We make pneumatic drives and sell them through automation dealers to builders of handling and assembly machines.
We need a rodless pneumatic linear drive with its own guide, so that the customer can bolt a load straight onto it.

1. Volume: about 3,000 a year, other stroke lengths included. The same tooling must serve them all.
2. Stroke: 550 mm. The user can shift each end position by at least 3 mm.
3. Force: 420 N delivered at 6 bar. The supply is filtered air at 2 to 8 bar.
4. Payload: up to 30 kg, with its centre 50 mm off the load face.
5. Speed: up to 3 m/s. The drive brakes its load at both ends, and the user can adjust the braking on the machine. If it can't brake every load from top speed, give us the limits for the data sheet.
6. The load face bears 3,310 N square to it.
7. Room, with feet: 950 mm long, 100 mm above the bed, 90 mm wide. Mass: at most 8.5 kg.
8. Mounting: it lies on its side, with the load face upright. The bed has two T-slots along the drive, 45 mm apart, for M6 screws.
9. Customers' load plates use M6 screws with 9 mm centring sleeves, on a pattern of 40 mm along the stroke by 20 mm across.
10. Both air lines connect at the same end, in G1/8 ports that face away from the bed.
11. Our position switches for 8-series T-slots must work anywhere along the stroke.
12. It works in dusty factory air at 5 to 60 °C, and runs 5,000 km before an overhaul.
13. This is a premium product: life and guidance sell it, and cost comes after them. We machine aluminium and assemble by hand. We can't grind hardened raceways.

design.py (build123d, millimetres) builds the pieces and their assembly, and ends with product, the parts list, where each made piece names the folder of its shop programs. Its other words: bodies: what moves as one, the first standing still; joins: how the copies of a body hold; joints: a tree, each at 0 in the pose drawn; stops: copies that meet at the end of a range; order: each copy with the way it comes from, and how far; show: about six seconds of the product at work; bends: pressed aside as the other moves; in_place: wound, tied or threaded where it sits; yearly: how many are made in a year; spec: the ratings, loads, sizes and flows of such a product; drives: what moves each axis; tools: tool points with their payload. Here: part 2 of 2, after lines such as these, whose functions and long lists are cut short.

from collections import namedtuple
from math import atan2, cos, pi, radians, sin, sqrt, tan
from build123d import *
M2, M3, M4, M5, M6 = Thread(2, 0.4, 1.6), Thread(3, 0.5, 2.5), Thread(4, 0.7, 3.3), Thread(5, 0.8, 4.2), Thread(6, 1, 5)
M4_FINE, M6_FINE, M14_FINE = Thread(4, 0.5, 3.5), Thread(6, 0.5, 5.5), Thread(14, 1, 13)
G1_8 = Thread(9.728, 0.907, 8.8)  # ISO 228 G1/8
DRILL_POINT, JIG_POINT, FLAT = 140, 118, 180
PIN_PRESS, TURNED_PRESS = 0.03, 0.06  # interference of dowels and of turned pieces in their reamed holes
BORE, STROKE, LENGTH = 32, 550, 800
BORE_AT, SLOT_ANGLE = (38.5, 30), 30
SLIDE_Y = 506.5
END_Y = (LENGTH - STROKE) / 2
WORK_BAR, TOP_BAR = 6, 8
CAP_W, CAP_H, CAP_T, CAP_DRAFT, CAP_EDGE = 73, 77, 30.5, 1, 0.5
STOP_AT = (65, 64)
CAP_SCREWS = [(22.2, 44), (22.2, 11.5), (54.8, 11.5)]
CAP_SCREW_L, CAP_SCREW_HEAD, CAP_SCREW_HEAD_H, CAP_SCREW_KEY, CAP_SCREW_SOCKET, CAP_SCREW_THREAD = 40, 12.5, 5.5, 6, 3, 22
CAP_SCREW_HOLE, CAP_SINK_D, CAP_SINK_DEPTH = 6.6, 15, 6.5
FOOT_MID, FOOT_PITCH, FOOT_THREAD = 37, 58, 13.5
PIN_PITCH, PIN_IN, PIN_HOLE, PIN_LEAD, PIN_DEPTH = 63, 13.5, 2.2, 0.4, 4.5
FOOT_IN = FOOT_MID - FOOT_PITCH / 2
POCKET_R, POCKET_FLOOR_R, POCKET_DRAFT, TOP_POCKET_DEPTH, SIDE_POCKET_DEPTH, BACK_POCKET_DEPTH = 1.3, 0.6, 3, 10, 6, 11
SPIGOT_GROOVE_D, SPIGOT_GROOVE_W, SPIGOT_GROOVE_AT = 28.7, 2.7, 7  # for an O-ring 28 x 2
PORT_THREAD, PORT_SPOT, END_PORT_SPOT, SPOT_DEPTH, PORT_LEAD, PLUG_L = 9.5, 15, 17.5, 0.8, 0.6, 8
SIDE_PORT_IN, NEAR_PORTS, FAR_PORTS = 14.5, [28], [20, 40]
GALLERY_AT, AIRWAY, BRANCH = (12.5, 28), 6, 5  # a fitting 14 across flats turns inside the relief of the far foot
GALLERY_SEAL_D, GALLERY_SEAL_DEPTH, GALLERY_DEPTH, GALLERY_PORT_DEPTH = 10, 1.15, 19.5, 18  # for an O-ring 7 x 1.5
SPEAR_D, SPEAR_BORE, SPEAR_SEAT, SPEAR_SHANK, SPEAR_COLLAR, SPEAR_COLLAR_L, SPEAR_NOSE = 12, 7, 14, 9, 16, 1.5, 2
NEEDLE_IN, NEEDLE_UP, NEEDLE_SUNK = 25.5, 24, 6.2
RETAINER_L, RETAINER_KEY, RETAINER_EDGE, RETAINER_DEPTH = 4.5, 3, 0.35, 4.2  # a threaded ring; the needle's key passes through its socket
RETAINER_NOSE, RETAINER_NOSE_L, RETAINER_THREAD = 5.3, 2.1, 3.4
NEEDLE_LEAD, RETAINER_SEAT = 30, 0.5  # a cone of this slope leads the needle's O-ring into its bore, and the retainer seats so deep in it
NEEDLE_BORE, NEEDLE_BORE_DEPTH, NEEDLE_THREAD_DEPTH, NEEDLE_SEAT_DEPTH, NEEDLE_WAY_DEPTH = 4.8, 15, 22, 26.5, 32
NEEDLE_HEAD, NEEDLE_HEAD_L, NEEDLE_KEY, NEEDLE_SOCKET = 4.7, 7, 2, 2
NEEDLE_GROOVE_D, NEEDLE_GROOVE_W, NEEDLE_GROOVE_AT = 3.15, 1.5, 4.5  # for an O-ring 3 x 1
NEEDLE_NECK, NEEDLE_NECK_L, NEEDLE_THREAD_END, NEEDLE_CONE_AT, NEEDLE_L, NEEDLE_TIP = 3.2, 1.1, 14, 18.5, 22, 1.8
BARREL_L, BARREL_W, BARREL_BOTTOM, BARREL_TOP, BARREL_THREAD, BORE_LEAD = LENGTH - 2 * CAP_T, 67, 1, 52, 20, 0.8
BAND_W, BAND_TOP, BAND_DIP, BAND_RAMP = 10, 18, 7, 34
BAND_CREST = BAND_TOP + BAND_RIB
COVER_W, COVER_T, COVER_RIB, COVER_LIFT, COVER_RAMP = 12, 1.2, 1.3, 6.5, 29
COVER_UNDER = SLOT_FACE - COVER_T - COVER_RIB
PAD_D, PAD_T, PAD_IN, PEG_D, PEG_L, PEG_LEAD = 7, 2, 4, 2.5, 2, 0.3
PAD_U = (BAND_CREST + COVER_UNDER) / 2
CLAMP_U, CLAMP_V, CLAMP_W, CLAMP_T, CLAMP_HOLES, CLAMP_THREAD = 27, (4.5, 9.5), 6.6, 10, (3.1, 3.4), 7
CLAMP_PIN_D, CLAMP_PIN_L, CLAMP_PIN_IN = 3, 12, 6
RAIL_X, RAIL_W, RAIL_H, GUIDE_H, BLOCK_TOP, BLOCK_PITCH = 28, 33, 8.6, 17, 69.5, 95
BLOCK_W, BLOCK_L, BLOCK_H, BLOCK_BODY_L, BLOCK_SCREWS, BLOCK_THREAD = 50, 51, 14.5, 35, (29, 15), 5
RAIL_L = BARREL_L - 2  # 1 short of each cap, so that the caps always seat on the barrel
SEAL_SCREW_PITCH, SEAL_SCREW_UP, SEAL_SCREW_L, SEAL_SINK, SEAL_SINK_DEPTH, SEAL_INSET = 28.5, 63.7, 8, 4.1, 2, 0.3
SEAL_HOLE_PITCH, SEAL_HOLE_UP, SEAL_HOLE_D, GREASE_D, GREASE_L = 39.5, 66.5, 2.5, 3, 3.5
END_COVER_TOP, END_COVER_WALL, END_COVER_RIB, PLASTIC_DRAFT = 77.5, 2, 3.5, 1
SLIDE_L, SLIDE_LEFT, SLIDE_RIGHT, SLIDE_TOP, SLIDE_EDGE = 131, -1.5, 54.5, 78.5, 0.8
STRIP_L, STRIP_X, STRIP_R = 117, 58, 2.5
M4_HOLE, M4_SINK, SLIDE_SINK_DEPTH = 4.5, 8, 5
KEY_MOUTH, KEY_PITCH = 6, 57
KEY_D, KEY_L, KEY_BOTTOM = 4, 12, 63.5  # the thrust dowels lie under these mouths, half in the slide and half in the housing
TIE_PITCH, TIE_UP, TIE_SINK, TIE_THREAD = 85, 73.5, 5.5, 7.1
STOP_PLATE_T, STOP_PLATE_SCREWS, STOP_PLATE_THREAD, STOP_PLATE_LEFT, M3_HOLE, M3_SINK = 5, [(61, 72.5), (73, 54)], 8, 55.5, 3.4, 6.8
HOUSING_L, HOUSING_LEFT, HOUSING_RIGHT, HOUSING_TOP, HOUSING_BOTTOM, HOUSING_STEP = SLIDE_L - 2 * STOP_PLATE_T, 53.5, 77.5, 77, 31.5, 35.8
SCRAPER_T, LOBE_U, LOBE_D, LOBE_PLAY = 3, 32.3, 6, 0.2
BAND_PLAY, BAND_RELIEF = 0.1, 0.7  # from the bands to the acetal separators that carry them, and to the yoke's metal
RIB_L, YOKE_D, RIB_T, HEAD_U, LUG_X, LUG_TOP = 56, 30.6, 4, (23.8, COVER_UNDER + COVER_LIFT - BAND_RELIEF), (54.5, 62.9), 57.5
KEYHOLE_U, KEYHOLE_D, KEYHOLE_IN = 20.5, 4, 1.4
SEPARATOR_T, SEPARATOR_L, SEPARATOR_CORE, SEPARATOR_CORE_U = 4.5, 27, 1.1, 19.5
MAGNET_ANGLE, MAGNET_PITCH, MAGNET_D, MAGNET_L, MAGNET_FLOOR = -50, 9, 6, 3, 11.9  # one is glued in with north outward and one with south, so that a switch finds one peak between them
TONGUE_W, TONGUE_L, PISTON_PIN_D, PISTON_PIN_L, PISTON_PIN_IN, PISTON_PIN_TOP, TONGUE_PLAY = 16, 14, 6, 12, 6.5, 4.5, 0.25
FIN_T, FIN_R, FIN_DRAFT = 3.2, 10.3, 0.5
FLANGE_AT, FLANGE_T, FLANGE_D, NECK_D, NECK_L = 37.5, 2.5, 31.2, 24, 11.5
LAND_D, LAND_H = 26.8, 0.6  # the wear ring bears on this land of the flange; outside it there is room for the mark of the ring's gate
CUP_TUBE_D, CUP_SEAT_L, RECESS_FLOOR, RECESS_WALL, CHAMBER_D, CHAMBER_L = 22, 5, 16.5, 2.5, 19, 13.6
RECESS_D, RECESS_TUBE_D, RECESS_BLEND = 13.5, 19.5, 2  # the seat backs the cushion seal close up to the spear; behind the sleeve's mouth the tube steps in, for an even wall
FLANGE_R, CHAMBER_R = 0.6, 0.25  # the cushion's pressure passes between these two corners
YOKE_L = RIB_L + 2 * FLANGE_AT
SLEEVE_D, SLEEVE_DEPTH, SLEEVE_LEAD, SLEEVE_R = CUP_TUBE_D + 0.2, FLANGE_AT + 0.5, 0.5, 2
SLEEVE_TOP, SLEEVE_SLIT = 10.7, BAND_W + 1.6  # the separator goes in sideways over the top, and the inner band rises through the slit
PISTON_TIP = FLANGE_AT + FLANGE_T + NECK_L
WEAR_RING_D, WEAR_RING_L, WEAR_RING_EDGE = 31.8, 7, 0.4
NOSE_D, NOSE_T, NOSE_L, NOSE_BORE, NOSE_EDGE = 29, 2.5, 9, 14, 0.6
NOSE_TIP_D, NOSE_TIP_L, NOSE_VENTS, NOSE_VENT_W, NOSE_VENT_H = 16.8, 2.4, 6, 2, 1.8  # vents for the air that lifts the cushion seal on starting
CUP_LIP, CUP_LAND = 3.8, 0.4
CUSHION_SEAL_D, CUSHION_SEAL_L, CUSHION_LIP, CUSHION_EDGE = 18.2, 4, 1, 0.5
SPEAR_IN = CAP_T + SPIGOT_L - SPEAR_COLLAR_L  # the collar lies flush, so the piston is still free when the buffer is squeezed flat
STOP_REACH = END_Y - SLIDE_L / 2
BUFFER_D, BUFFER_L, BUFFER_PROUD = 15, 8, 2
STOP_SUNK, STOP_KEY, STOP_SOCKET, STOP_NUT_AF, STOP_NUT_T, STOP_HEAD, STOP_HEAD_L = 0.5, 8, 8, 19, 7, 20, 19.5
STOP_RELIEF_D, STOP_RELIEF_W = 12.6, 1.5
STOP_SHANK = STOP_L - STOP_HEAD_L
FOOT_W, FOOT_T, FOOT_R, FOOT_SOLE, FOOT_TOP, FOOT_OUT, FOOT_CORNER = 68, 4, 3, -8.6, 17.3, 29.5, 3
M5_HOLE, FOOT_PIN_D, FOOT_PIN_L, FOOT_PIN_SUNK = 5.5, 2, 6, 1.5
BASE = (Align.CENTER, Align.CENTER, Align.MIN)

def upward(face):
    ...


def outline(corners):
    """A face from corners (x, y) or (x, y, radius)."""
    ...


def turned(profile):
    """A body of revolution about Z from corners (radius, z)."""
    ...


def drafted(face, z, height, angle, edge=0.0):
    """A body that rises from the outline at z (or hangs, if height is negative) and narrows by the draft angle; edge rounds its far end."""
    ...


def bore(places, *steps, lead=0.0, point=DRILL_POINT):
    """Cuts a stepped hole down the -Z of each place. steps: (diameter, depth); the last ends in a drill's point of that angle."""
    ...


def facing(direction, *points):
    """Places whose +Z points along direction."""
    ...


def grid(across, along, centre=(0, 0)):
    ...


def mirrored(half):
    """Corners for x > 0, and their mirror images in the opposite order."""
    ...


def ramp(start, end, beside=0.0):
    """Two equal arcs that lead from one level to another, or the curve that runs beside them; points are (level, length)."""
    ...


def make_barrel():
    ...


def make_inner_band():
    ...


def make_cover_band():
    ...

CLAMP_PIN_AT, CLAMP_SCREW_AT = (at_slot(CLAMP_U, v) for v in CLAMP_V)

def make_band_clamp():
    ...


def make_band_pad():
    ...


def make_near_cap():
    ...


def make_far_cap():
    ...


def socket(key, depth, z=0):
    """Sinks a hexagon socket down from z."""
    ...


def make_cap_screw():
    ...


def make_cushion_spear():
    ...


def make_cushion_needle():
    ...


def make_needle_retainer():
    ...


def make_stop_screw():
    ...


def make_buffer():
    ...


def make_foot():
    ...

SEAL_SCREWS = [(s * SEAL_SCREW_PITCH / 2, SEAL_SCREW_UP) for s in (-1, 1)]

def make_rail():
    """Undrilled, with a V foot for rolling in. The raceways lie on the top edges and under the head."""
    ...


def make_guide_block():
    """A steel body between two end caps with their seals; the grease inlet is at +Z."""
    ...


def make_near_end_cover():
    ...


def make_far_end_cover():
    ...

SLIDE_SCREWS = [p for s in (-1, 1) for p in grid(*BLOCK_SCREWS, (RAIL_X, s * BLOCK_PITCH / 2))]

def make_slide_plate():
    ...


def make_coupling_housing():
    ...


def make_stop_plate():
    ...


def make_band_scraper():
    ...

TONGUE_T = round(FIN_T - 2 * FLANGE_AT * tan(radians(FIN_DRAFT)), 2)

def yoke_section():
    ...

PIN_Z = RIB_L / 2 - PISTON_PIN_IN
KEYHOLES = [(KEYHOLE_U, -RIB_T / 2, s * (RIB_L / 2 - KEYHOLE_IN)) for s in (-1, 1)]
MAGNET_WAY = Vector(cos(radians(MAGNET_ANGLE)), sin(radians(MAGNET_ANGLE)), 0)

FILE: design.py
def make_yoke():
    r, end, floor = SLEEVE_D / 2, YOKE_L / 2, YOKE_L / 2 - SLEEVE_DEPTH
    sleeve_bore = turned([(0, floor), (r, floor, SLEEVE_R), (r, end - SLEEVE_LEAD), (r + SLEEVE_LEAD, end), (0, end)])
    step = Plane.XZ * outline([(SLEEVE_TOP, RIB_L / 2, SLEEVE_R), (2 * BORE, RIB_L / 2), (2 * BORE, YOKE_L), (SLEEVE_TOP, YOKE_L)])
    slit = Plane.YZ * outline(mirrored([(SLEEVE_SLIT / 2, RIB_L / 2, SLEEVE_R), (SLEEVE_SLIT / 2, YOKE_L)]))
    with BuildPart() as yoke:
        extrude(yoke_section(), end, both=True)
        for place in (Location(), Rot(180, 0, 0)):
            extrude(place * slit, BORE, dir=(1, 0, 0), mode=Mode.SUBTRACT)
            extrude(place * step, BORE, both=True, mode=Mode.SUBTRACT)
            add(place * sleeve_bore, mode=Mode.SUBTRACT)
        bore(facing((0, -1, 0), *KEYHOLES), (KEYHOLE_D, RIB_T + 1), point=FLAT)
        bore(facing((-1, 0, 0), *[(-YOKE_D / 2, 0, s * PIN_Z) for s in (-1, 1)]), (PISTON_PIN_D - PIN_PRESS, YOKE_D / 2 + PISTON_PIN_TOP + 0.8), point=JIG_POINT)
        bore(facing(MAGNET_WAY, *[MAGNET_WAY * YOKE_D / 2 + Vector(0, 0, s * MAGNET_PITCH / 2) for s in (-1, 1)]), (MAGNET_D + 0.1, YOKE_D / 2 - MAGNET_FLOOR), point=JIG_POINT)
    return yoke.part


def make_band_separator():
    """It stands proud of the yoke toward both bands and both walls of the slot. Its ramps are drafted from one flank, so that no seam runs along them."""
    thick = BAND_CREST - BORE / 2 + BAND_PLAY
    inner, outer = BAND_CREST + BAND_PLAY, COVER_UNDER - BAND_PLAY
    core = outline([(inner - BAND_DIP + 2, 2, 1), (outer + COVER_LIFT - 2, 2, 1), (SEPARATOR_CORE_U, SEPARATOR_L - 2, 1)])
    with BuildPart() as separator:
        with BuildSketch(mode=Mode.PRIVATE) as wedge:
            with BuildLine():
                ramp((BORE / 2 - BAND_DIP, 0), (BORE / 2, BAND_RAMP), thick)
                Polyline((inner, BAND_RAMP), (outer, BAND_RAMP), (outer, COVER_RAMP))
                ramp((COVER_UNDER, COVER_RAMP), (COVER_UNDER + COVER_LIFT, 0), -BAND_PLAY)
                Line((outer + COVER_LIFT, 0), (inner - BAND_DIP, 0))
            make_face()
            Rectangle(4 * BORE, 2 * SEPARATOR_L, mode=Mode.INTERSECT)
            corners = wedge.vertices().group_by(Axis.Y)
            fillet(corners[0] + corners[-1], 0.6)
        add(Plane.XZ * drafted(upward(wedge.sketch.face()), SEPARATOR_T / 2, -SEPARATOR_T, FIN_DRAFT))
        with Locations((KEYHOLE_U, 0, -KEYHOLE_IN)):  # the lobe hooks into the yoke; the walls of the slot keep it there
            Cylinder(KEYHOLE_D / 2 + 0.04, SEPARATOR_T, rotation=(90, 0, 0))
        for s in (-1, 1):
            add(Plane.XZ * drafted(core, s * SEPARATOR_T / 2, -s * SEPARATOR_CORE, POCKET_DRAFT), mode=Mode.SUBTRACT)
    return separator.part


def piston_moulding():
    """The piston end before it is drilled: z = 0 lies level with the end of the rib, and the flange bears on the sleeve."""
    slope, t, floor, seat = tan(radians(FIN_DRAFT)), FIN_T / 2, RECESS_FLOOR - RECESS_WALL, PISTON_TIP - CHAMBER_L
    crest, land, step = BORE / 2 - 0.5, FLANGE_AT + FLANGE_T, FLANGE_AT - CUP_SEAT_L - RECESS_BLEND
    with BuildPart() as piston:
        arms = [(FLANGE_D / 2 - 0.2, t), (t, t), (t, FIN_R), (-t, FIN_R), (-t, t), (-FIN_R, t)]
        add(drafted(outline(arms + [(u, -v) for u, v in reversed(arms)]), FLANGE_AT, -FLANGE_AT, FIN_DRAFT))
        with BuildSketch(Plane.XZ):  # the ramp that lays the inner band back into its seat
            with BuildLine():
                ramp((crest - BAND_DIP, 0), (crest, BAND_RAMP))
                Polyline((crest, BAND_RAMP), (BORE, BAND_RAMP), (BORE, 0), (crest - BAND_DIP, 0))
            make_face()
        extrude(amount=FIN_T, both=True, mode=Mode.SUBTRACT)
        add(drafted(outline([(*p, 0.6) for p in grid(TONGUE_T, TONGUE_W)]), 0, -TONGUE_L, FIN_DRAFT))
        add(turned([(0, floor), (RECESS_TUBE_D / 2 - 2 * (step - floor) * slope, floor, 2), (RECESS_TUBE_D / 2, step),
                    (CUP_TUBE_D / 2 - CUP_SEAT_L * slope, FLANGE_AT - CUP_SEAT_L), (CUP_TUBE_D / 2, FLANGE_AT, FLANGE_R),
                    (FLANGE_D / 2, FLANGE_AT), (FLANGE_D / 2, land - LAND_H), (LAND_D / 2, land - LAND_H), (LAND_D / 2, land), (NECK_D / 2, land),
                    (NECK_D / 2 - NECK_L * slope, PISTON_TIP - 0.5), (NECK_D / 2 - 0.4, PISTON_TIP), (0, PISTON_TIP)]))
        add(turned([(0, RECESS_FLOOR), (RECESS_D / 2 - (seat - RECESS_FLOOR) * slope, RECESS_FLOOR, 1), (RECESS_D / 2, seat),
                    (CHAMBER_D / 2 - CHAMBER_L * slope, seat, CHAMBER_R), (CHAMBER_D / 2, PISTON_TIP), (0, PISTON_TIP)]), mode=Mode.SUBTRACT)
    return piston.part


def make_piston_end():
    with BuildPart() as piston:
        add(piston_moulding())
        bore(facing((1, 0, 0), (TONGUE_T, 0, -PISTON_PIN_IN)), (PISTON_PIN_D + 0.1, 2 * TONGUE_T), point=FLAT)
    return piston.part


def make_wear_ring():
    inside, r, edge, top = NECK_D / 2 + 0.1, WEAR_RING_D / 2, WEAR_RING_EDGE, WEAR_RING_L
    with BuildPart() as ring:
        add(turned([(inside, edge), (inside + edge, 0), (r - edge, 0), (r, edge), (r, top - edge), (r - edge, top), (inside + edge, top), (inside, top - edge)]))
    return ring.part


def make_cup_seal():
    inside, r, high = NECK_D / 2, BORE / 2, NECK_L - WEAR_RING_L - 0.2
    with BuildPart() as seal:
        add(turned([(inside + 0.1, 0), (r - 0.25, 0), (r + 0.3, CUP_LIP - CUP_LAND), (r + 0.3, CUP_LIP), (r - 0.5, high), (r - 1.5, 1.6, 0.4), (inside + 1.5, 1.6, 0.4), (inside + 0.5, high), (inside - 0.35, CUP_LIP)]))
    return seal.part


def make_cushion_seal():
    lip, r = SPEAR_D / 2 - 0.2, CUSHION_SEAL_D / 2
    with BuildPart() as seal:
        add(turned([(lip + 0.6, 0), (r, 0), (r, CUSHION_SEAL_L, CUSHION_EDGE), (lip + 1.5, CUSHION_SEAL_L), (lip, CUSHION_LIP)]))
    return seal.part


def make_nose_ring():
    """Its spigot is welded into the neck of the piston end."""
    slope, inside, r, tip, start = tan(radians(FIN_DRAFT)), NOSE_BORE / 2, CHAMBER_D / 2, NOSE_TIP_D / 2, NOSE_TIP_L - NOSE_L
    taper = tan(radians(PLASTIC_DRAFT))
    vent = outline(grid(2 * (tip - inside), NOSE_VENT_W))
    with BuildPart() as ring:  # drawn as welded, without the step of 0.3 that the shear joint melts
        add(turned([(inside + NOSE_L * taper, -NOSE_L), (tip - NOSE_TIP_L * taper, -NOSE_L), (tip, start), (r + start * slope - NOSE_EDGE, start), (r + (start + NOSE_EDGE) * slope, start + NOSE_EDGE), (r, 0),
                    (NOSE_D / 2, 0), (NOSE_D / 2, NOSE_T - NOSE_EDGE), (NOSE_D / 2 - NOSE_EDGE, NOSE_T), (inside + NOSE_EDGE, NOSE_T), (inside, NOSE_T - NOSE_EDGE), (inside, 0)]))
        cutter = drafted(vent, -NOSE_L, NOSE_VENT_H, POCKET_DRAFT)
        with PolarLocations((inside + tip) / 2, NOSE_VENTS):
            add(cutter, mode=Mode.SUBTRACT)
    return ring.part


# ---------------------------------------------------------------- bought parts

def socket_screw(d, length, head, key):
    """ISO 4762."""
    with BuildPart() as screw:
        add(turned([(0, -length), (0.38 * d, -length), (d / 2, 0.12 * d - length), (d / 2, 0), (head / 2, 0), (head / 2, 0.9 * d), (head / 2 - 0.09 * d, d), (0, d)]))
        socket(key, 0.55 * d, d)
    return screw.part


def make_plate_screw():
    with BuildPart() as screw:  # ISO 10642 M3 x 12
        add(turned([(0, -12), (1.2, -12), (1.5, -11.7), (1.5, -1.86), (3.36, 0), (0, 0)]))
        socket(2, 1.3)
    return screw.part


def make_clamp_screw():
    with BuildPart() as screw:  # ISO 7380 M3 x 16
        add(turned([(0, -16), (1.15, -16), (1.5, -15.64), (1.5, 0), (2.85, 0), (2.85, 0.25), (2.3, 1.1, 2), (1.2, 1.65), (0, 1.65)]))
        socket(2, 1, 1.65)
    return screw.part


def headless(d, length, key):
    with BuildPart() as screw:
        add(turned([(0, -length), (0.39 * d, -length), (d / 2, 0.11 * d - length), (d / 2, 0), (0, 0)]))
        socket(key, 0.5 * length)
    return screw.part


def dowel(d, length):
    """ISO 2338."""
    with BuildPart() as pin:
        Cylinder(d / 2, length, align=BASE)
        chamfer(pin.edges().filter_by(GeomType.CIRCLE), d / 10)
    return pin.part


def o_ring(inside, cord):
    with BuildPart() as ring:
        Torus((inside + cord) / 2, cord / 2)
    return ring.part


def make_magnet():
    with BuildPart() as magnet:
        Cylinder(MAGNET_D / 2, MAGNET_L, align=BASE)
        chamfer(magnet.edges().filter_by(GeomType.CIRCLE), 0.2)
    return magnet.part


def make_stop_nut():
    flat, corner = STOP_NUT_AF / 2, STOP_NUT_AF / sqrt(3) + 0.1
    with BuildPart() as nut:
        with BuildSketch():
            RegularPolygon(flat, 6, major_radius=False, rotation=30)
        extrude(amount=STOP_NUT_T)
        add(turned([(M14_FINE.d / 2, 0), (flat - 0.1, 0), (corner, 0.9), (corner, STOP_NUT_T - 0.9), (flat - 0.1, STOP_NUT_T), (M14_FINE.d / 2, STOP_NUT_T)]), mode=Mode.INTERSECT)
    return nut.part


def make_grease_inlet():
    with BuildPart() as inlet:
        add(turned([(0.5, -GREASE_L), (GREASE_D / 2 - 0.3, -GREASE_L), (GREASE_D / 2 + 0.02, 0.5 - GREASE_L), (GREASE_D / 2 + 0.02, 0), (1, 0), (0.5, -0.6)]))
    return inlet.part


# ---------------------------------------------------------------- assembly

def section_at(y, x=0.0):
    return Location((x, y, 0), (90, 0, 0))


def bore_at(y):
    return section_at(y) * Pos(*BORE_AT) * Rot(0, 0, SLOT_ANGLE)


def on_caps(x, z, depth, outward=True):
    """The places on the near and the far cap, depth in from the outer face; +Z points out of the cap, or into the barrel."""
    return [Location((x, y, z), (90 * way * (1 if outward else -1), 0, 0)) for y, way in ((depth, 1), (LENGTH - depth, -1))]


def on_cap_sides(x, z, depth):
    return facing((1, 0, 0), (x, depth, z), (x, LENGTH - depth, z))


if __name__ == "__main__":
    barrel, rail, inner_band, cover_band = make_barrel(), make_rail(), make_inner_band(), make_cover_band()
    near_cap, far_cap, cap_screw, spear = make_near_cap(), make_far_cap(), make_cap_screw(), make_cushion_spear()
    needle, retainer, band_clamp, pad = make_cushion_needle(), make_needle_retainer(), make_band_clamp(), make_band_pad()
    stop_screw, stop_nut, buffer, foot = make_stop_screw(), make_stop_nut(), make_buffer(), make_foot()
    block, inlet, seal_screw = make_guide_block(), make_grease_inlet(), socket_screw(2, SEAL_SCREW_L, 3.8, 1.5)
    near_cover, far_cover, slide_plate = make_near_end_cover(), make_far_end_cover(), make_slide_plate()
    housing, stop_plate, scraper = make_coupling_housing(), make_stop_plate(), make_band_scraper()
    yoke, separator, piston_end, wear_ring, magnet = make_yoke(), make_band_separator(), make_piston_end(), make_wear_ring(), make_magnet()
    cup_seal, cushion_seal, nose_ring = make_cup_seal(), make_cushion_seal(), make_nose_ring()
    foot_screw, block_screw, tie_screw = socket_screw(5, 16, 8.5, 4), socket_screw(4, 8, 7, 3), socket_screw(4, 20, 7, 3)
    plate_screw, clamp_screw, plug = make_plate_screw(), make_clamp_screw(), headless(G1_8.d, PLUG_L, 5)
    key, foot_pin, piston_pin, clamp_pin = dowel(KEY_D, KEY_L), dowel(FOOT_PIN_D, FOOT_PIN_L), dowel(PISTON_PIN_D, PISTON_PIN_L), dowel(CLAMP_PIN_D, CLAMP_PIN_L)
    bore_ring, gallery_ring, needle_ring = o_ring(28, 2), o_ring(7, 1.5), o_ring(3, 1)

    turn_over = Rot(180, 0, 0)
    piston = bore_at(SLIDE_Y)
    piston_ends = [piston * Pos(0, 0, RIB_L / 2), piston * turn_over * Pos(0, 0, RIB_L / 2)]
    blocks = [section_at(SLIDE_Y + s * BLOCK_PITCH / 2, RAIL_X) * Rot(0, angle, 0) for s, angle in ((-1, 0), (1, 180))]
    block_ends = [place * Rot(0, angle, 0) * Pos(0, 0, BLOCK_L / 2) for place in blocks for angle in (0, 180)]
    clamps = [bore_at(y) for y in (CAP_T + CLAMP_T / 2, LENGTH - CAP_T - CLAMP_T / 2)]
    feet = on_caps(0, FOOT_MID, 0)

    assembly = Compound(children=[
        section_at(LENGTH / 2) * barrel,  # Barrel-1
        section_at(LENGTH / 2, RAIL_X) * rail,  # Rail-1
        bore_at(LENGTH / 2) * inner_band,  # Inner band-1
        bore_at(LENGTH / 2) * cover_band,  # Cover band-1
        section_at(CAP_T) * near_cap,  # Near cap-1
        section_at(LENGTH - CAP_T) * far_cap,  # Far cap-1
        *[on_caps(*p, CAP_SINK_DEPTH)[end] * Rot(0, 0, 30) * cap_screw for end in (0, 1) for p in CAP_SCREWS],  # Cap screw
        *[place * spear for place in on_caps(*BORE_AT, SPEAR_IN, outward=False)],  # Cushion spear
        *[place * bore_ring for place in on_caps(*BORE_AT, CAP_T + SPIGOT_GROOVE_AT)],  # Bore O-ring
        *[place * gallery_ring for place in on_caps(*GALLERY_AT, CAP_T - GALLERY_SEAL_DEPTH / 2)],  # Gallery O-ring
        *[place * needle for place in on_cap_sides(CAP_W - NEEDLE_SUNK, NEEDLE_UP, NEEDLE_IN)],  # Cushion needle
        *[place * needle_ring for place in on_cap_sides(CAP_W - NEEDLE_SUNK - NEEDLE_GROOVE_AT, NEEDLE_UP, NEEDLE_IN)],  # Needle O-ring
        *[place * retainer for place in on_cap_sides(CAP_W - RETAINER_DEPTH - RETAINER_SEAT, NEEDLE_UP, NEEDLE_IN)],  # Needle retainer
        on_caps(*BORE_AT, SPOT_DEPTH)[0] * plug,  # Port plug-1
        on_cap_sides(CAP_W - SPOT_DEPTH, NEAR_PORTS[0], SIDE_PORT_IN)[0] * plug,  # Port plug-2
        on_caps(*BORE_AT, SPOT_DEPTH)[1] * plug,  # Port plug-3
        on_caps(*GALLERY_AT, SPOT_DEPTH)[1] * plug,  # Port plug-4
        *[place * band_clamp for place in clamps],  # Band clamp
        *[bore_at(y) * Location((PAD_U, 0, 0), (0, 90, 0)) * pad for y in (CAP_T + PAD_IN, LENGTH - CAP_T - PAD_IN)],  # Band pad
        *[place * clamp_screw for place in on_caps(*CLAMP_SCREW_AT, CAP_T + CLAMP_T, outward=False)],  # Clamp screw
        *[place * clamp_pin for place in on_caps(*CLAMP_PIN_AT, CAP_T - CLAMP_PIN_IN, outward=False)],  # Clamp pin
        *[place * stop_screw for place in on_caps(*STOP_AT, STOP_SUNK)],  # Stop screw
        *[place * stop_nut for place in on_caps(*STOP_AT, CAP_T, outward=False)],  # Stop nut
        *[place * buffer for place in on_caps(*STOP_AT, STOP_REACH - BUFFER_L, outward=False)],  # Buffer
        *[place * foot for place in feet],  # Foot
        *[place * Pos(FOOT_IN, s * FOOT_PITCH / 2, FOOT_T) * foot_screw for place in feet for s in (-1, 1)],  # Foot screw
        *[place * Pos(PIN_IN, s * PIN_PITCH / 2, FOOT_T - FOOT_PIN_SUNK - FOOT_PIN_L) * foot_pin for place in feet for s in (-1, 1)],  # Foot pin
        Pos(0, SLIDE_Y, 0) * slide_plate,  # Slide plate-1

        *[Pos(x, SLIDE_Y + y, SLIDE_TOP - SLIDE_SINK_DEPTH) * block_screw for x, y in SLIDE_SCREWS],  # Block screw
        *[place * block for place in blocks],  # Guide block
        *[place * Pos(*p, -SEAL_SINK_DEPTH) * seal_screw for place in block_ends for p in SEAL_SCREWS],  # Seal screw
        *[place * Pos(0, SEAL_SCREW_UP) * inlet for place in block_ends[::2]],  # Grease inlet
        section_at(SLIDE_Y - SLIDE_L / 2, RAIL_X) * near_cover,  # Near end cover-1
        section_at(SLIDE_Y + SLIDE_L / 2, RAIL_X) * far_cover,  # Far end cover-1
        section_at(SLIDE_Y) * housing,  # Coupling housing-1
        *[Pos(STRIP_X, SLIDE_Y + s * KEY_PITCH / 2, KEY_BOTTOM) * key for s in (-1, 1)],  # Thrust dowel
        *[Location((HOUSING_RIGHT - TIE_SINK, SLIDE_Y + s * TIE_PITCH / 2, TIE_UP), (0, 90, 0)) * tie_screw for s in (-1, 1)],  # Housing screw
        *[bore_at(SLIDE_Y + s * (HOUSING_L - SCRAPER_T) / 2) * scraper for s in (-1, 1)],  # Band scraper
        *[section_at(SLIDE_Y + s * (HOUSING_L + STOP_PLATE_T) / 2) * stop_plate for s in (-1, 1)],  # Stop plate
        *[Location((x, SLIDE_Y + s * SLIDE_L / 2, z), (-90 * s, 0, 0)) * plate_screw for s in (-1, 1) for x, z in STOP_PLATE_SCREWS],  # Plate screw
        piston * yoke,  # Yoke-1
        *[piston * facing(MAGNET_WAY, MAGNET_WAY * MAGNET_FLOOR + Vector(0, 0, s * MAGNET_PITCH / 2))[0] * magnet for s in (1, -1)],  # Magnet
        *[place * separator for place in piston_ends],  # Band separator
        *[place * piston_end for place in piston_ends],  # Piston end
        *[place * Location((PISTON_PIN_TOP, 0, -PISTON_PIN_IN), (0, -90, 0)) * piston_pin for place in piston_ends],  # Piston pin
        *[place * Pos(0, 0, FLANGE_AT + FLANGE_T) * wear_ring for place in piston_ends],  # Wear ring
        *[place * Pos(0, 0, FLANGE_AT + FLANGE_T + WEAR_RING_L) * cup_seal for place in piston_ends],  # Cup seal
        *[place * Pos(0, 0, PISTON_TIP - CHAMBER_L) * cushion_seal for place in piston_ends],  # Cushion seal
        *[place * Pos(0, 0, PISTON_TIP) * nose_ring for place in piston_ends],  # Nose ring
    ])


def copies(name, *numbers):
    return [f"{name}-{n}" for n in numbers]


def made(name, material, finish, **more):
    return {name: {"folder": name.lower().replace(" ", "_"), "material": material, "finish": finish, **more}}


def thread(size, male, start, end):
    return {"male": male, "d": size.d, "pitch": size.pitch, "from": list(start), "to": list(end)}


def cap_threads(way):
    """The threads that the cap shares with made pieces; way is -1 on the far cap."""
    z = way * (CAP_T - NEEDLE_IN)
    return [thread(M14_FINE, False, (*STOP_AT, 0), (*STOP_AT, way * CAP_T)),
            thread(M4_FINE, False, (CAP_W - NEEDLE_BORE_DEPTH, NEEDLE_UP, z), (CAP_W - NEEDLE_THREAD_DEPTH, NEEDLE_UP, z)),
            thread(M6_FINE, False, (CAP_W, NEEDLE_UP, z), (CAP_W - RETAINER_THREAD, NEEDLE_UP, z))]


def block_threads():
    mouth = BLOCK_L / 2 - SEAL_SINK_DEPTH
    return ([thread(M4, False, (x, BLOCK_TOP, z), (x, BLOCK_TOP - BLOCK_THREAD, z)) for x, z in grid(*BLOCK_SCREWS)]
            + [thread(M2, False, (*p, s * mouth), (*p, s * (mouth - SEAL_SCREW_L - 1))) for s in (-1, 1) for p in SEAL_SCREWS])


def put(names, way, travel):
    return {"put": names, "from": list(way), "travel": travel}


def slot_way(angle=0):
    return [cos(radians(SLOT_ANGLE + angle)), 0, sin(radians(SLOT_ANGLE + angle))]


NEAR, FAR, ABOVE, SIDE = (0, -1, 0), (0, 1, 0), (0, 0, 1), (1, 0, 0)
ENDS = ((1, NEAR, FAR), (2, FAR, NEAR))  # copy number, outward, inward


def piston_steps():
    steps = [{"put": ["Yoke-1"]}, put(copies("Magnet", 1, 2), slot_way(MAGNET_ANGLE), 10)]
    for n, out, _ in ENDS:
        steps += [put([f"Band separator-{n}"], slot_way(-90), 8), put([f"Piston end-{n}"], out, 60), put([f"Piston pin-{n}"], slot_way(180), 25)]
        steps += [put([f"{name}-{n}"], out, 20) for name in ("Wear ring", "Cup seal", "Cushion seal", "Nose ring")]
    return steps


def guide_steps():
    """The guide as it is delivered, with its blocks complete and on the rail."""
    blocks = [{"group": f"block {n}", "steps": [{"put": [f"Guide block-{n}"]}, put([*copies("Seal screw", 4 * n - 3, 4 * n - 2), f"Grease inlet-{n}"], out, 12),
                                                put(copies("Seal screw", 4 * n - 1, 4 * n), inward, 12)]} for n, out, inward in ENDS]
    return [*blocks, {"put": ["Rail-1"]}, put(["@block 1"], NEAR, 470), put(["@block 2"], FAR, 260)]


def cap_steps(n, out, inward):
    plugs = [put(["Port plug-1"], out, 10), put(["Port plug-2"], SIDE, 10)] if n == 1 else [put(copies("Port plug", 3, 4), out, 10)]
    return [{"group": f"needle {n}", "steps": [{"put": [f"Cushion needle-{n}"]}, put([f"Needle O-ring-{n}"], SIDE, 8)]},
            {"group": f"stop {n}", "steps": [{"put": [f"Stop screw-{n}"]}, put([f"Stop nut-{n}"], out, 42), put([f"Buffer-{n}"], inward, 10)]},
            {"group": f"cap {n}", "steps": [
                {"put": [CAPS[n]]}, put([f"Cushion spear-{n}"], inward, 15), put([f"@needle {n}"], SIDE, 32), put([f"Needle retainer-{n}"], SIDE, 8), *plugs,
                put([f"Bore O-ring-{n}"], inward, 45), put([f"Gallery O-ring-{n}"], inward, 5),
                put([f"Clamp pin-{n}"], inward, 12), put([f"Band clamp-{n}"], inward, 15), put([f"Clamp screw-{n}"], inward, 20),
                put([f"@stop {n}"], inward, 35)]},
            put([f"@cap {n}"], out, 50), put(copies("Cap screw", 3 * n - 2, 3 * n - 1, 3 * n), out, 50),
            {"group": f"foot {n}", "steps": [{"put": [f"Foot-{n}"]}, put(copies("Foot pin", 2 * n - 1, 2 * n), inward, 8)]},
            put([f"@foot {n}"], out, 10), put(copies("Foot screw", 2 * n - 1, 2 * n), out, 20)]


PAIRS = ("Guide block", "Grease inlet", "Thrust dowel", "Housing screw", "Band scraper", "Stop plate", "Magnet", "Band separator", "Piston end", "Piston pin", "Wear ring", "Cup seal", "Cushion seal", "Nose ring")
MOVING = ["Slide plate-1", "Near end cover-1", "Far end cover-1", "Coupling housing-1", "Yoke-1", *[c for name in PAIRS for c in copies(name, 1, 2)],
          *copies("Plate screw", 1, 2, 3, 4), *[c for name in ("Block screw", "Seal screw") for c in copies(name, *range(1, 9))]]
TRAVEL = [END_Y - SLIDE_Y, LENGTH - END_Y - SLIDE_Y]
CAPS = {1: "Near cap-1", 2: "Far cap-1"}
PISTON_AREA = pi * BORE ** 2 / 4
GUIDE = f"linear ball slide: wide profile rail guide size 17, light preload, two sealed blocks on an undrilled V-foot rail {RAIL_L:g} long"

product = {
    "name": "Rodless pneumatic linear drive with ball guide, 32 bore x 550 stroke",
    "yearly": 3000,
    "pieces": {
        **made("Barrel", "aluminium 6063-T6", "aluminium", set=True, threads=[thread(M6, False, (*p, s * BARREL_L / 2), (*p, s * (BARREL_L / 2 - BARREL_THREAD))) for s in (1, -1) for p in CAP_SCREWS]),
        # The bands are extruded straight and take their bend on fitting; it is elastic, not a permanent set
        **made("Inner band", "TPU", "black plastic", set=True),
        **made("Cover band", "TPU", "#303234 plastic", set=True),
        **made("Near cap", "aluminium A356", "#aab0b8 paint", threads=cap_threads(1)),
        **made("Far cap", "aluminium A356", "#aab0b8 paint", threads=cap_threads(-1)),
        **made("Cap screw", "bolt steel 23MnB4", "zinc steel", threads=[thread(M6, True, (0, 0, -CAP_SCREW_L), (0, 0, CAP_SCREW_THREAD - CAP_SCREW_L))]),
        **made("Cushion spear", "aluminium 6061-T6", "aluminium"),
        **made("Cushion needle", "brass C360", "brass", threads=[thread(M4_FINE, True, (0, 0, -NEEDLE_THREAD_END), (0, 0, -NEEDLE_HEAD_L - NEEDLE_NECK_L))]),
        **made("Needle retainer", "brass C360", "brass", threads=[thread(M6_FINE, True, (0, 0, RETAINER_NOSE_L), (0, 0, RETAINER_L))]),
        **made("Band clamp", "sintered steel", "blackened steel"),
        **made("Band pad", "free-cutting steel 11SMnPb30", "blackened steel"),
        **made("Stop screw", "stainless steel 303", "stainless steel", threads=[thread(M14_FINE, True, (0, 0, 0), (0, 0, STOP_RELIEF_W - STOP_SHANK))]),
        **made("Buffer", "TPU", "black rubber"),
        **made("Foot", "steel DC01", "zinc steel"),
        **made("Slide plate", "steel C45", "steel"),
        **made("Near end cover", "PA6-GF30", "black plastic"),
        **made("Far end cover", "PA6-GF30", "black plastic"),
        **made("Coupling housing", "aluminium 6063-T6", "aluminium"),
        **made("Stop plate", "steel C45", "blackened steel"),
        **made("Band scraper", "acetal (POM)", "black plastic"),
        **made("Yoke", "aluminium 7075-T6", "aluminium"),
        **made("Band separator", "acetal (POM)", "white plastic"),
        **made("Piston end", "acetal (POM)", "white plastic"),
        **made("Wear ring", "acetal (POM)", "white plastic"),
        **made("Cup seal", "TPU", "#2a62b0 plastic"),
        **made("Cushion seal", "TPU", "#2a62b0 plastic"),
        **made("Nose ring", "acetal (POM)", "white plastic"),
        "Rail": {"bought": GUIDE, "material": "steel", "finish": "steel", "grams": 1400},
        "Guide block": {"bought": GUIDE, "material": "steel", "finish": "blackened steel", "grams": 130, "threads": block_threads()},
        "Bore O-ring": {"bought": "ORING 28x2", "material": "rubber NBR"},
        "Gallery O-ring": {"bought": "ORING 7x1.5", "material": "rubber NBR"},
        "Needle O-ring": {"bought": "ORING 3x1", "material": "rubber NBR"},
        "Port plug": {"bought": "DIN 906 R1/8 hexagon socket plug, sealant coated", "material": "steel", "finish": "zinc steel", "grams": 3, "threads": [thread(G1_8, True, (0, 0, 0), (0, 0, -PLUG_L))]},
        "Stop nut": {"bought": "hexagon lock nut M14x1, 19 across flats", "material": "steel", "finish": "zinc steel", "grams": 8, "threads": [thread(M14_FINE, False, (0, 0, 0), (0, 0, STOP_NUT_T))]},
        "Grease inlet": {"bought": "drive-in funnel grease nipple 3 mm", "material": "steel", "finish": "blackened steel", "grams": 0.2},
        "Clamp screw": {"bought": "ISO7380 M3x16", "finish": "zinc steel"},
        "Clamp pin": {"bought": "ISO2338 3x12"},
        "Foot screw": {"bought": "ISO4762 M5x16", "finish": "zinc steel"},
        "Foot pin": {"bought": "ISO2338 2x6"},
        "Block screw": {"bought": "ISO4762 M4x8", "finish": "zinc steel"},
        "Housing screw": {"bought": "ISO4762 M4x20", "finish": "zinc steel"},
        "Seal screw": {"bought": "ISO4762 M2x8", "finish": "zinc steel"},
        "Plate screw": {"bought": "ISO10642 M3x12", "finish": "zinc steel"},
        "Thrust dowel": {"bought": "ISO2338 4x12"},
        "Piston pin": {"bought": "ISO2338 6x12"},
        "Magnet": {"bought": "MAGNET 6x3"},
    },
    "bodies": {"frame": ["Barrel-1"], "slide": MOVING},
    "joins": [
        ["Rail-1", "Barrel-1", "crimp"],  # the rail is laid in its milled seat, and both lips are rolled down on its foot from outside
        *[[f"{name}-{n}", cap, "press"] for n, cap in CAPS.items() for name in ("Cushion spear", "Clamp pin")],
        *[[f"Buffer-{n}", f"Stop screw-{n}", "snap"] for n in (1, 2)],
        *[[f"Foot pin-{n}", f"Foot-{(n + 1) // 2}", "press"] for n in (1, 2, 3, 4)],
        *[[f"Grease inlet-{n}", f"Guide block-{n}", "press"] for n in (1, 2)],
        *[[f"{end} end cover-1", "Slide plate-1", "press"] for end in ("Near", "Far")],
        *[[f"Nose ring-{n}", f"Piston end-{n}", "weld"] for n in (1, 2)],  # ultrasonic, in a shear joint
        *[[f"Thrust dowel-{n}", "Coupling housing-1", "press"] for n in (1, 2)],
        *[[f"{name}-{n}", "Yoke-1", how] for n in (1, 2) for name, how in (("Magnet", "glue"), ("Band separator", "press"), ("Piston pin", "press"))],
    ],
    # Each needle is set with a key, from shut (2 turns in) to its retainer (3 turns out), and its O-ring holds it; it stands fixed here
    # Each stop is screwed in by up to 4 mm and locked by running its nut back against the cap; it stands fixed here, at full stroke
    "joints": [{"name": "stroke", "type": "slide", "on": "frame", "moves": "slide", "at": [BORE_AT[0], SLIDE_Y, BORE_AT[1]], "axis": [0, 1, 0], "range": TRAVEL}],
    "stops": [{"joint": "stroke", "at": TRAVEL[n - 1], "between": [f"Stop plate-{n}", f"Buffer-{n}"]} for n in (1, 2)],
    "bends": [["Inner band-1", c] for c in ["Yoke-1", *[c for name in ("Band separator", "Piston end", "Wear ring", "Cup seal", "Nose ring", "Cushion seal") for c in copies(name, 1, 2)]]]
    + [["Cover band-1", c] for c in ["Yoke-1", *[c for name in ("Band separator", "Band scraper", "Stop plate") for c in copies(name, 1, 2)]]],
    # Supply: filtered air at 2 to 8 bar, at the far cap's side ports; the lower one feeds the near chamber through the gallery.
    # The drive has no electrics or cables: valve, dump valve and the switches for the barrel's groove are the user's.
    # Top speed and top payload don't come together. A cushion takes about 12 J at 6 bar: 30 kg may arrive at 0.8 m/s, 10 kg at 1.4, and only 1 kg at 3.
    # Above that the user throttles the exhaust, or fits shock absorbers in the stops' M14 x 1 threads.
    "drives": [{"joint": "stroke", "by": ["Barrel-1", "Yoke-1"], "rated": int(PISTON_AREA * WORK_BAR / 10), "peak": int(PISTON_AREA * TOP_BAR / 10), "speed": 3000}],
    "tools": [{"on": "Slide plate-1", "at": [RAIL_X, SLIDE_Y, SLIDE_TOP + 50], "payload_kg": 30}],
    "order": [
        # The screws and the needles' retainers take threadlocker, which isn't listed as a join
        {"put": ["Barrel-1"]}, {"group": "guide", "steps": guide_steps()}, put(["@guide"], ABOVE, 20),
        {"group": "piston", "steps": piston_steps()}, put(["@piston"], FAR, 350),
        {"put": ["Inner band-1"], "in_place": "threaded"}, put(copies("Band pad", 1, 2), slot_way(), 12), {"put": ["Cover band-1"], "in_place": "threaded"},
        put(["Slide plate-1"], ABOVE, 30), put(copies("Block screw", *range(1, 9)), ABOVE, 15), put(["Near end cover-1"], NEAR, 15), put(["Far end cover-1"], FAR, 15),
        {"group": "housing", "steps": [{"put": ["Coupling housing-1"]}, put(copies("Thrust dowel", 1, 2), ABOVE, 16)]},
        put(["@housing"], SIDE, 25), put(copies("Housing screw", 1, 2), SIDE, 28),
        *[step for n, out, _ in ENDS for step in (put([f"Band scraper-{n}"], out, 15), put([f"Stop plate-{n}"], out, 15), put(copies("Plate screw", 2 * n - 1, 2 * n), out, 16))],
        *[step for end in ENDS for step in cap_steps(*end)],
    ],
    "show": [{"move": {"stroke": TRAVEL[1]}, "seconds": 0.8}, {"move": {"stroke": TRAVEL[0]}, "seconds": 1.8}, {"move": {"stroke": TRAVEL[1]}, "seconds": 1.8},
             {"move": {"stroke": TRAVEL[0] / 2}, "seconds": 1.1}, {"move": {"stroke": 0}, "seconds": 0.7}],
    "spec": {
        "grams": 7127,
        "size": [None, LENGTH + 2 * FOOT_OUT, SLIDE_TOP],
        "mates": [["Far cap-1", "G1/8"]],
        "loads": [{"on": "Slide plate-1", "newtons": 3310, "way": [0, 0, -1], "at": [RAIL_X, SLIDE_Y, SLIDE_TOP]}, {"in": "Barrel-1", "bar": TOP_BAR}],
        "work": [{"drive": "stroke", "by": "fluid", "out": "stroke", "travel": STROKE, "newtons": 420, "rated": int(PISTON_AREA * WORK_BAR / 10)}],
        "flows": [{"of": "air", "bar": TOP_BAR, "in": [CAP_W - 3, LENGTH - SIDE_PORT_IN, z], "out": [BORE_AT[0], y, BORE_AT[1]], "bore": 4} for z, y in zip(FAR_PORTS, (100, LENGTH - 100))],
    },
}
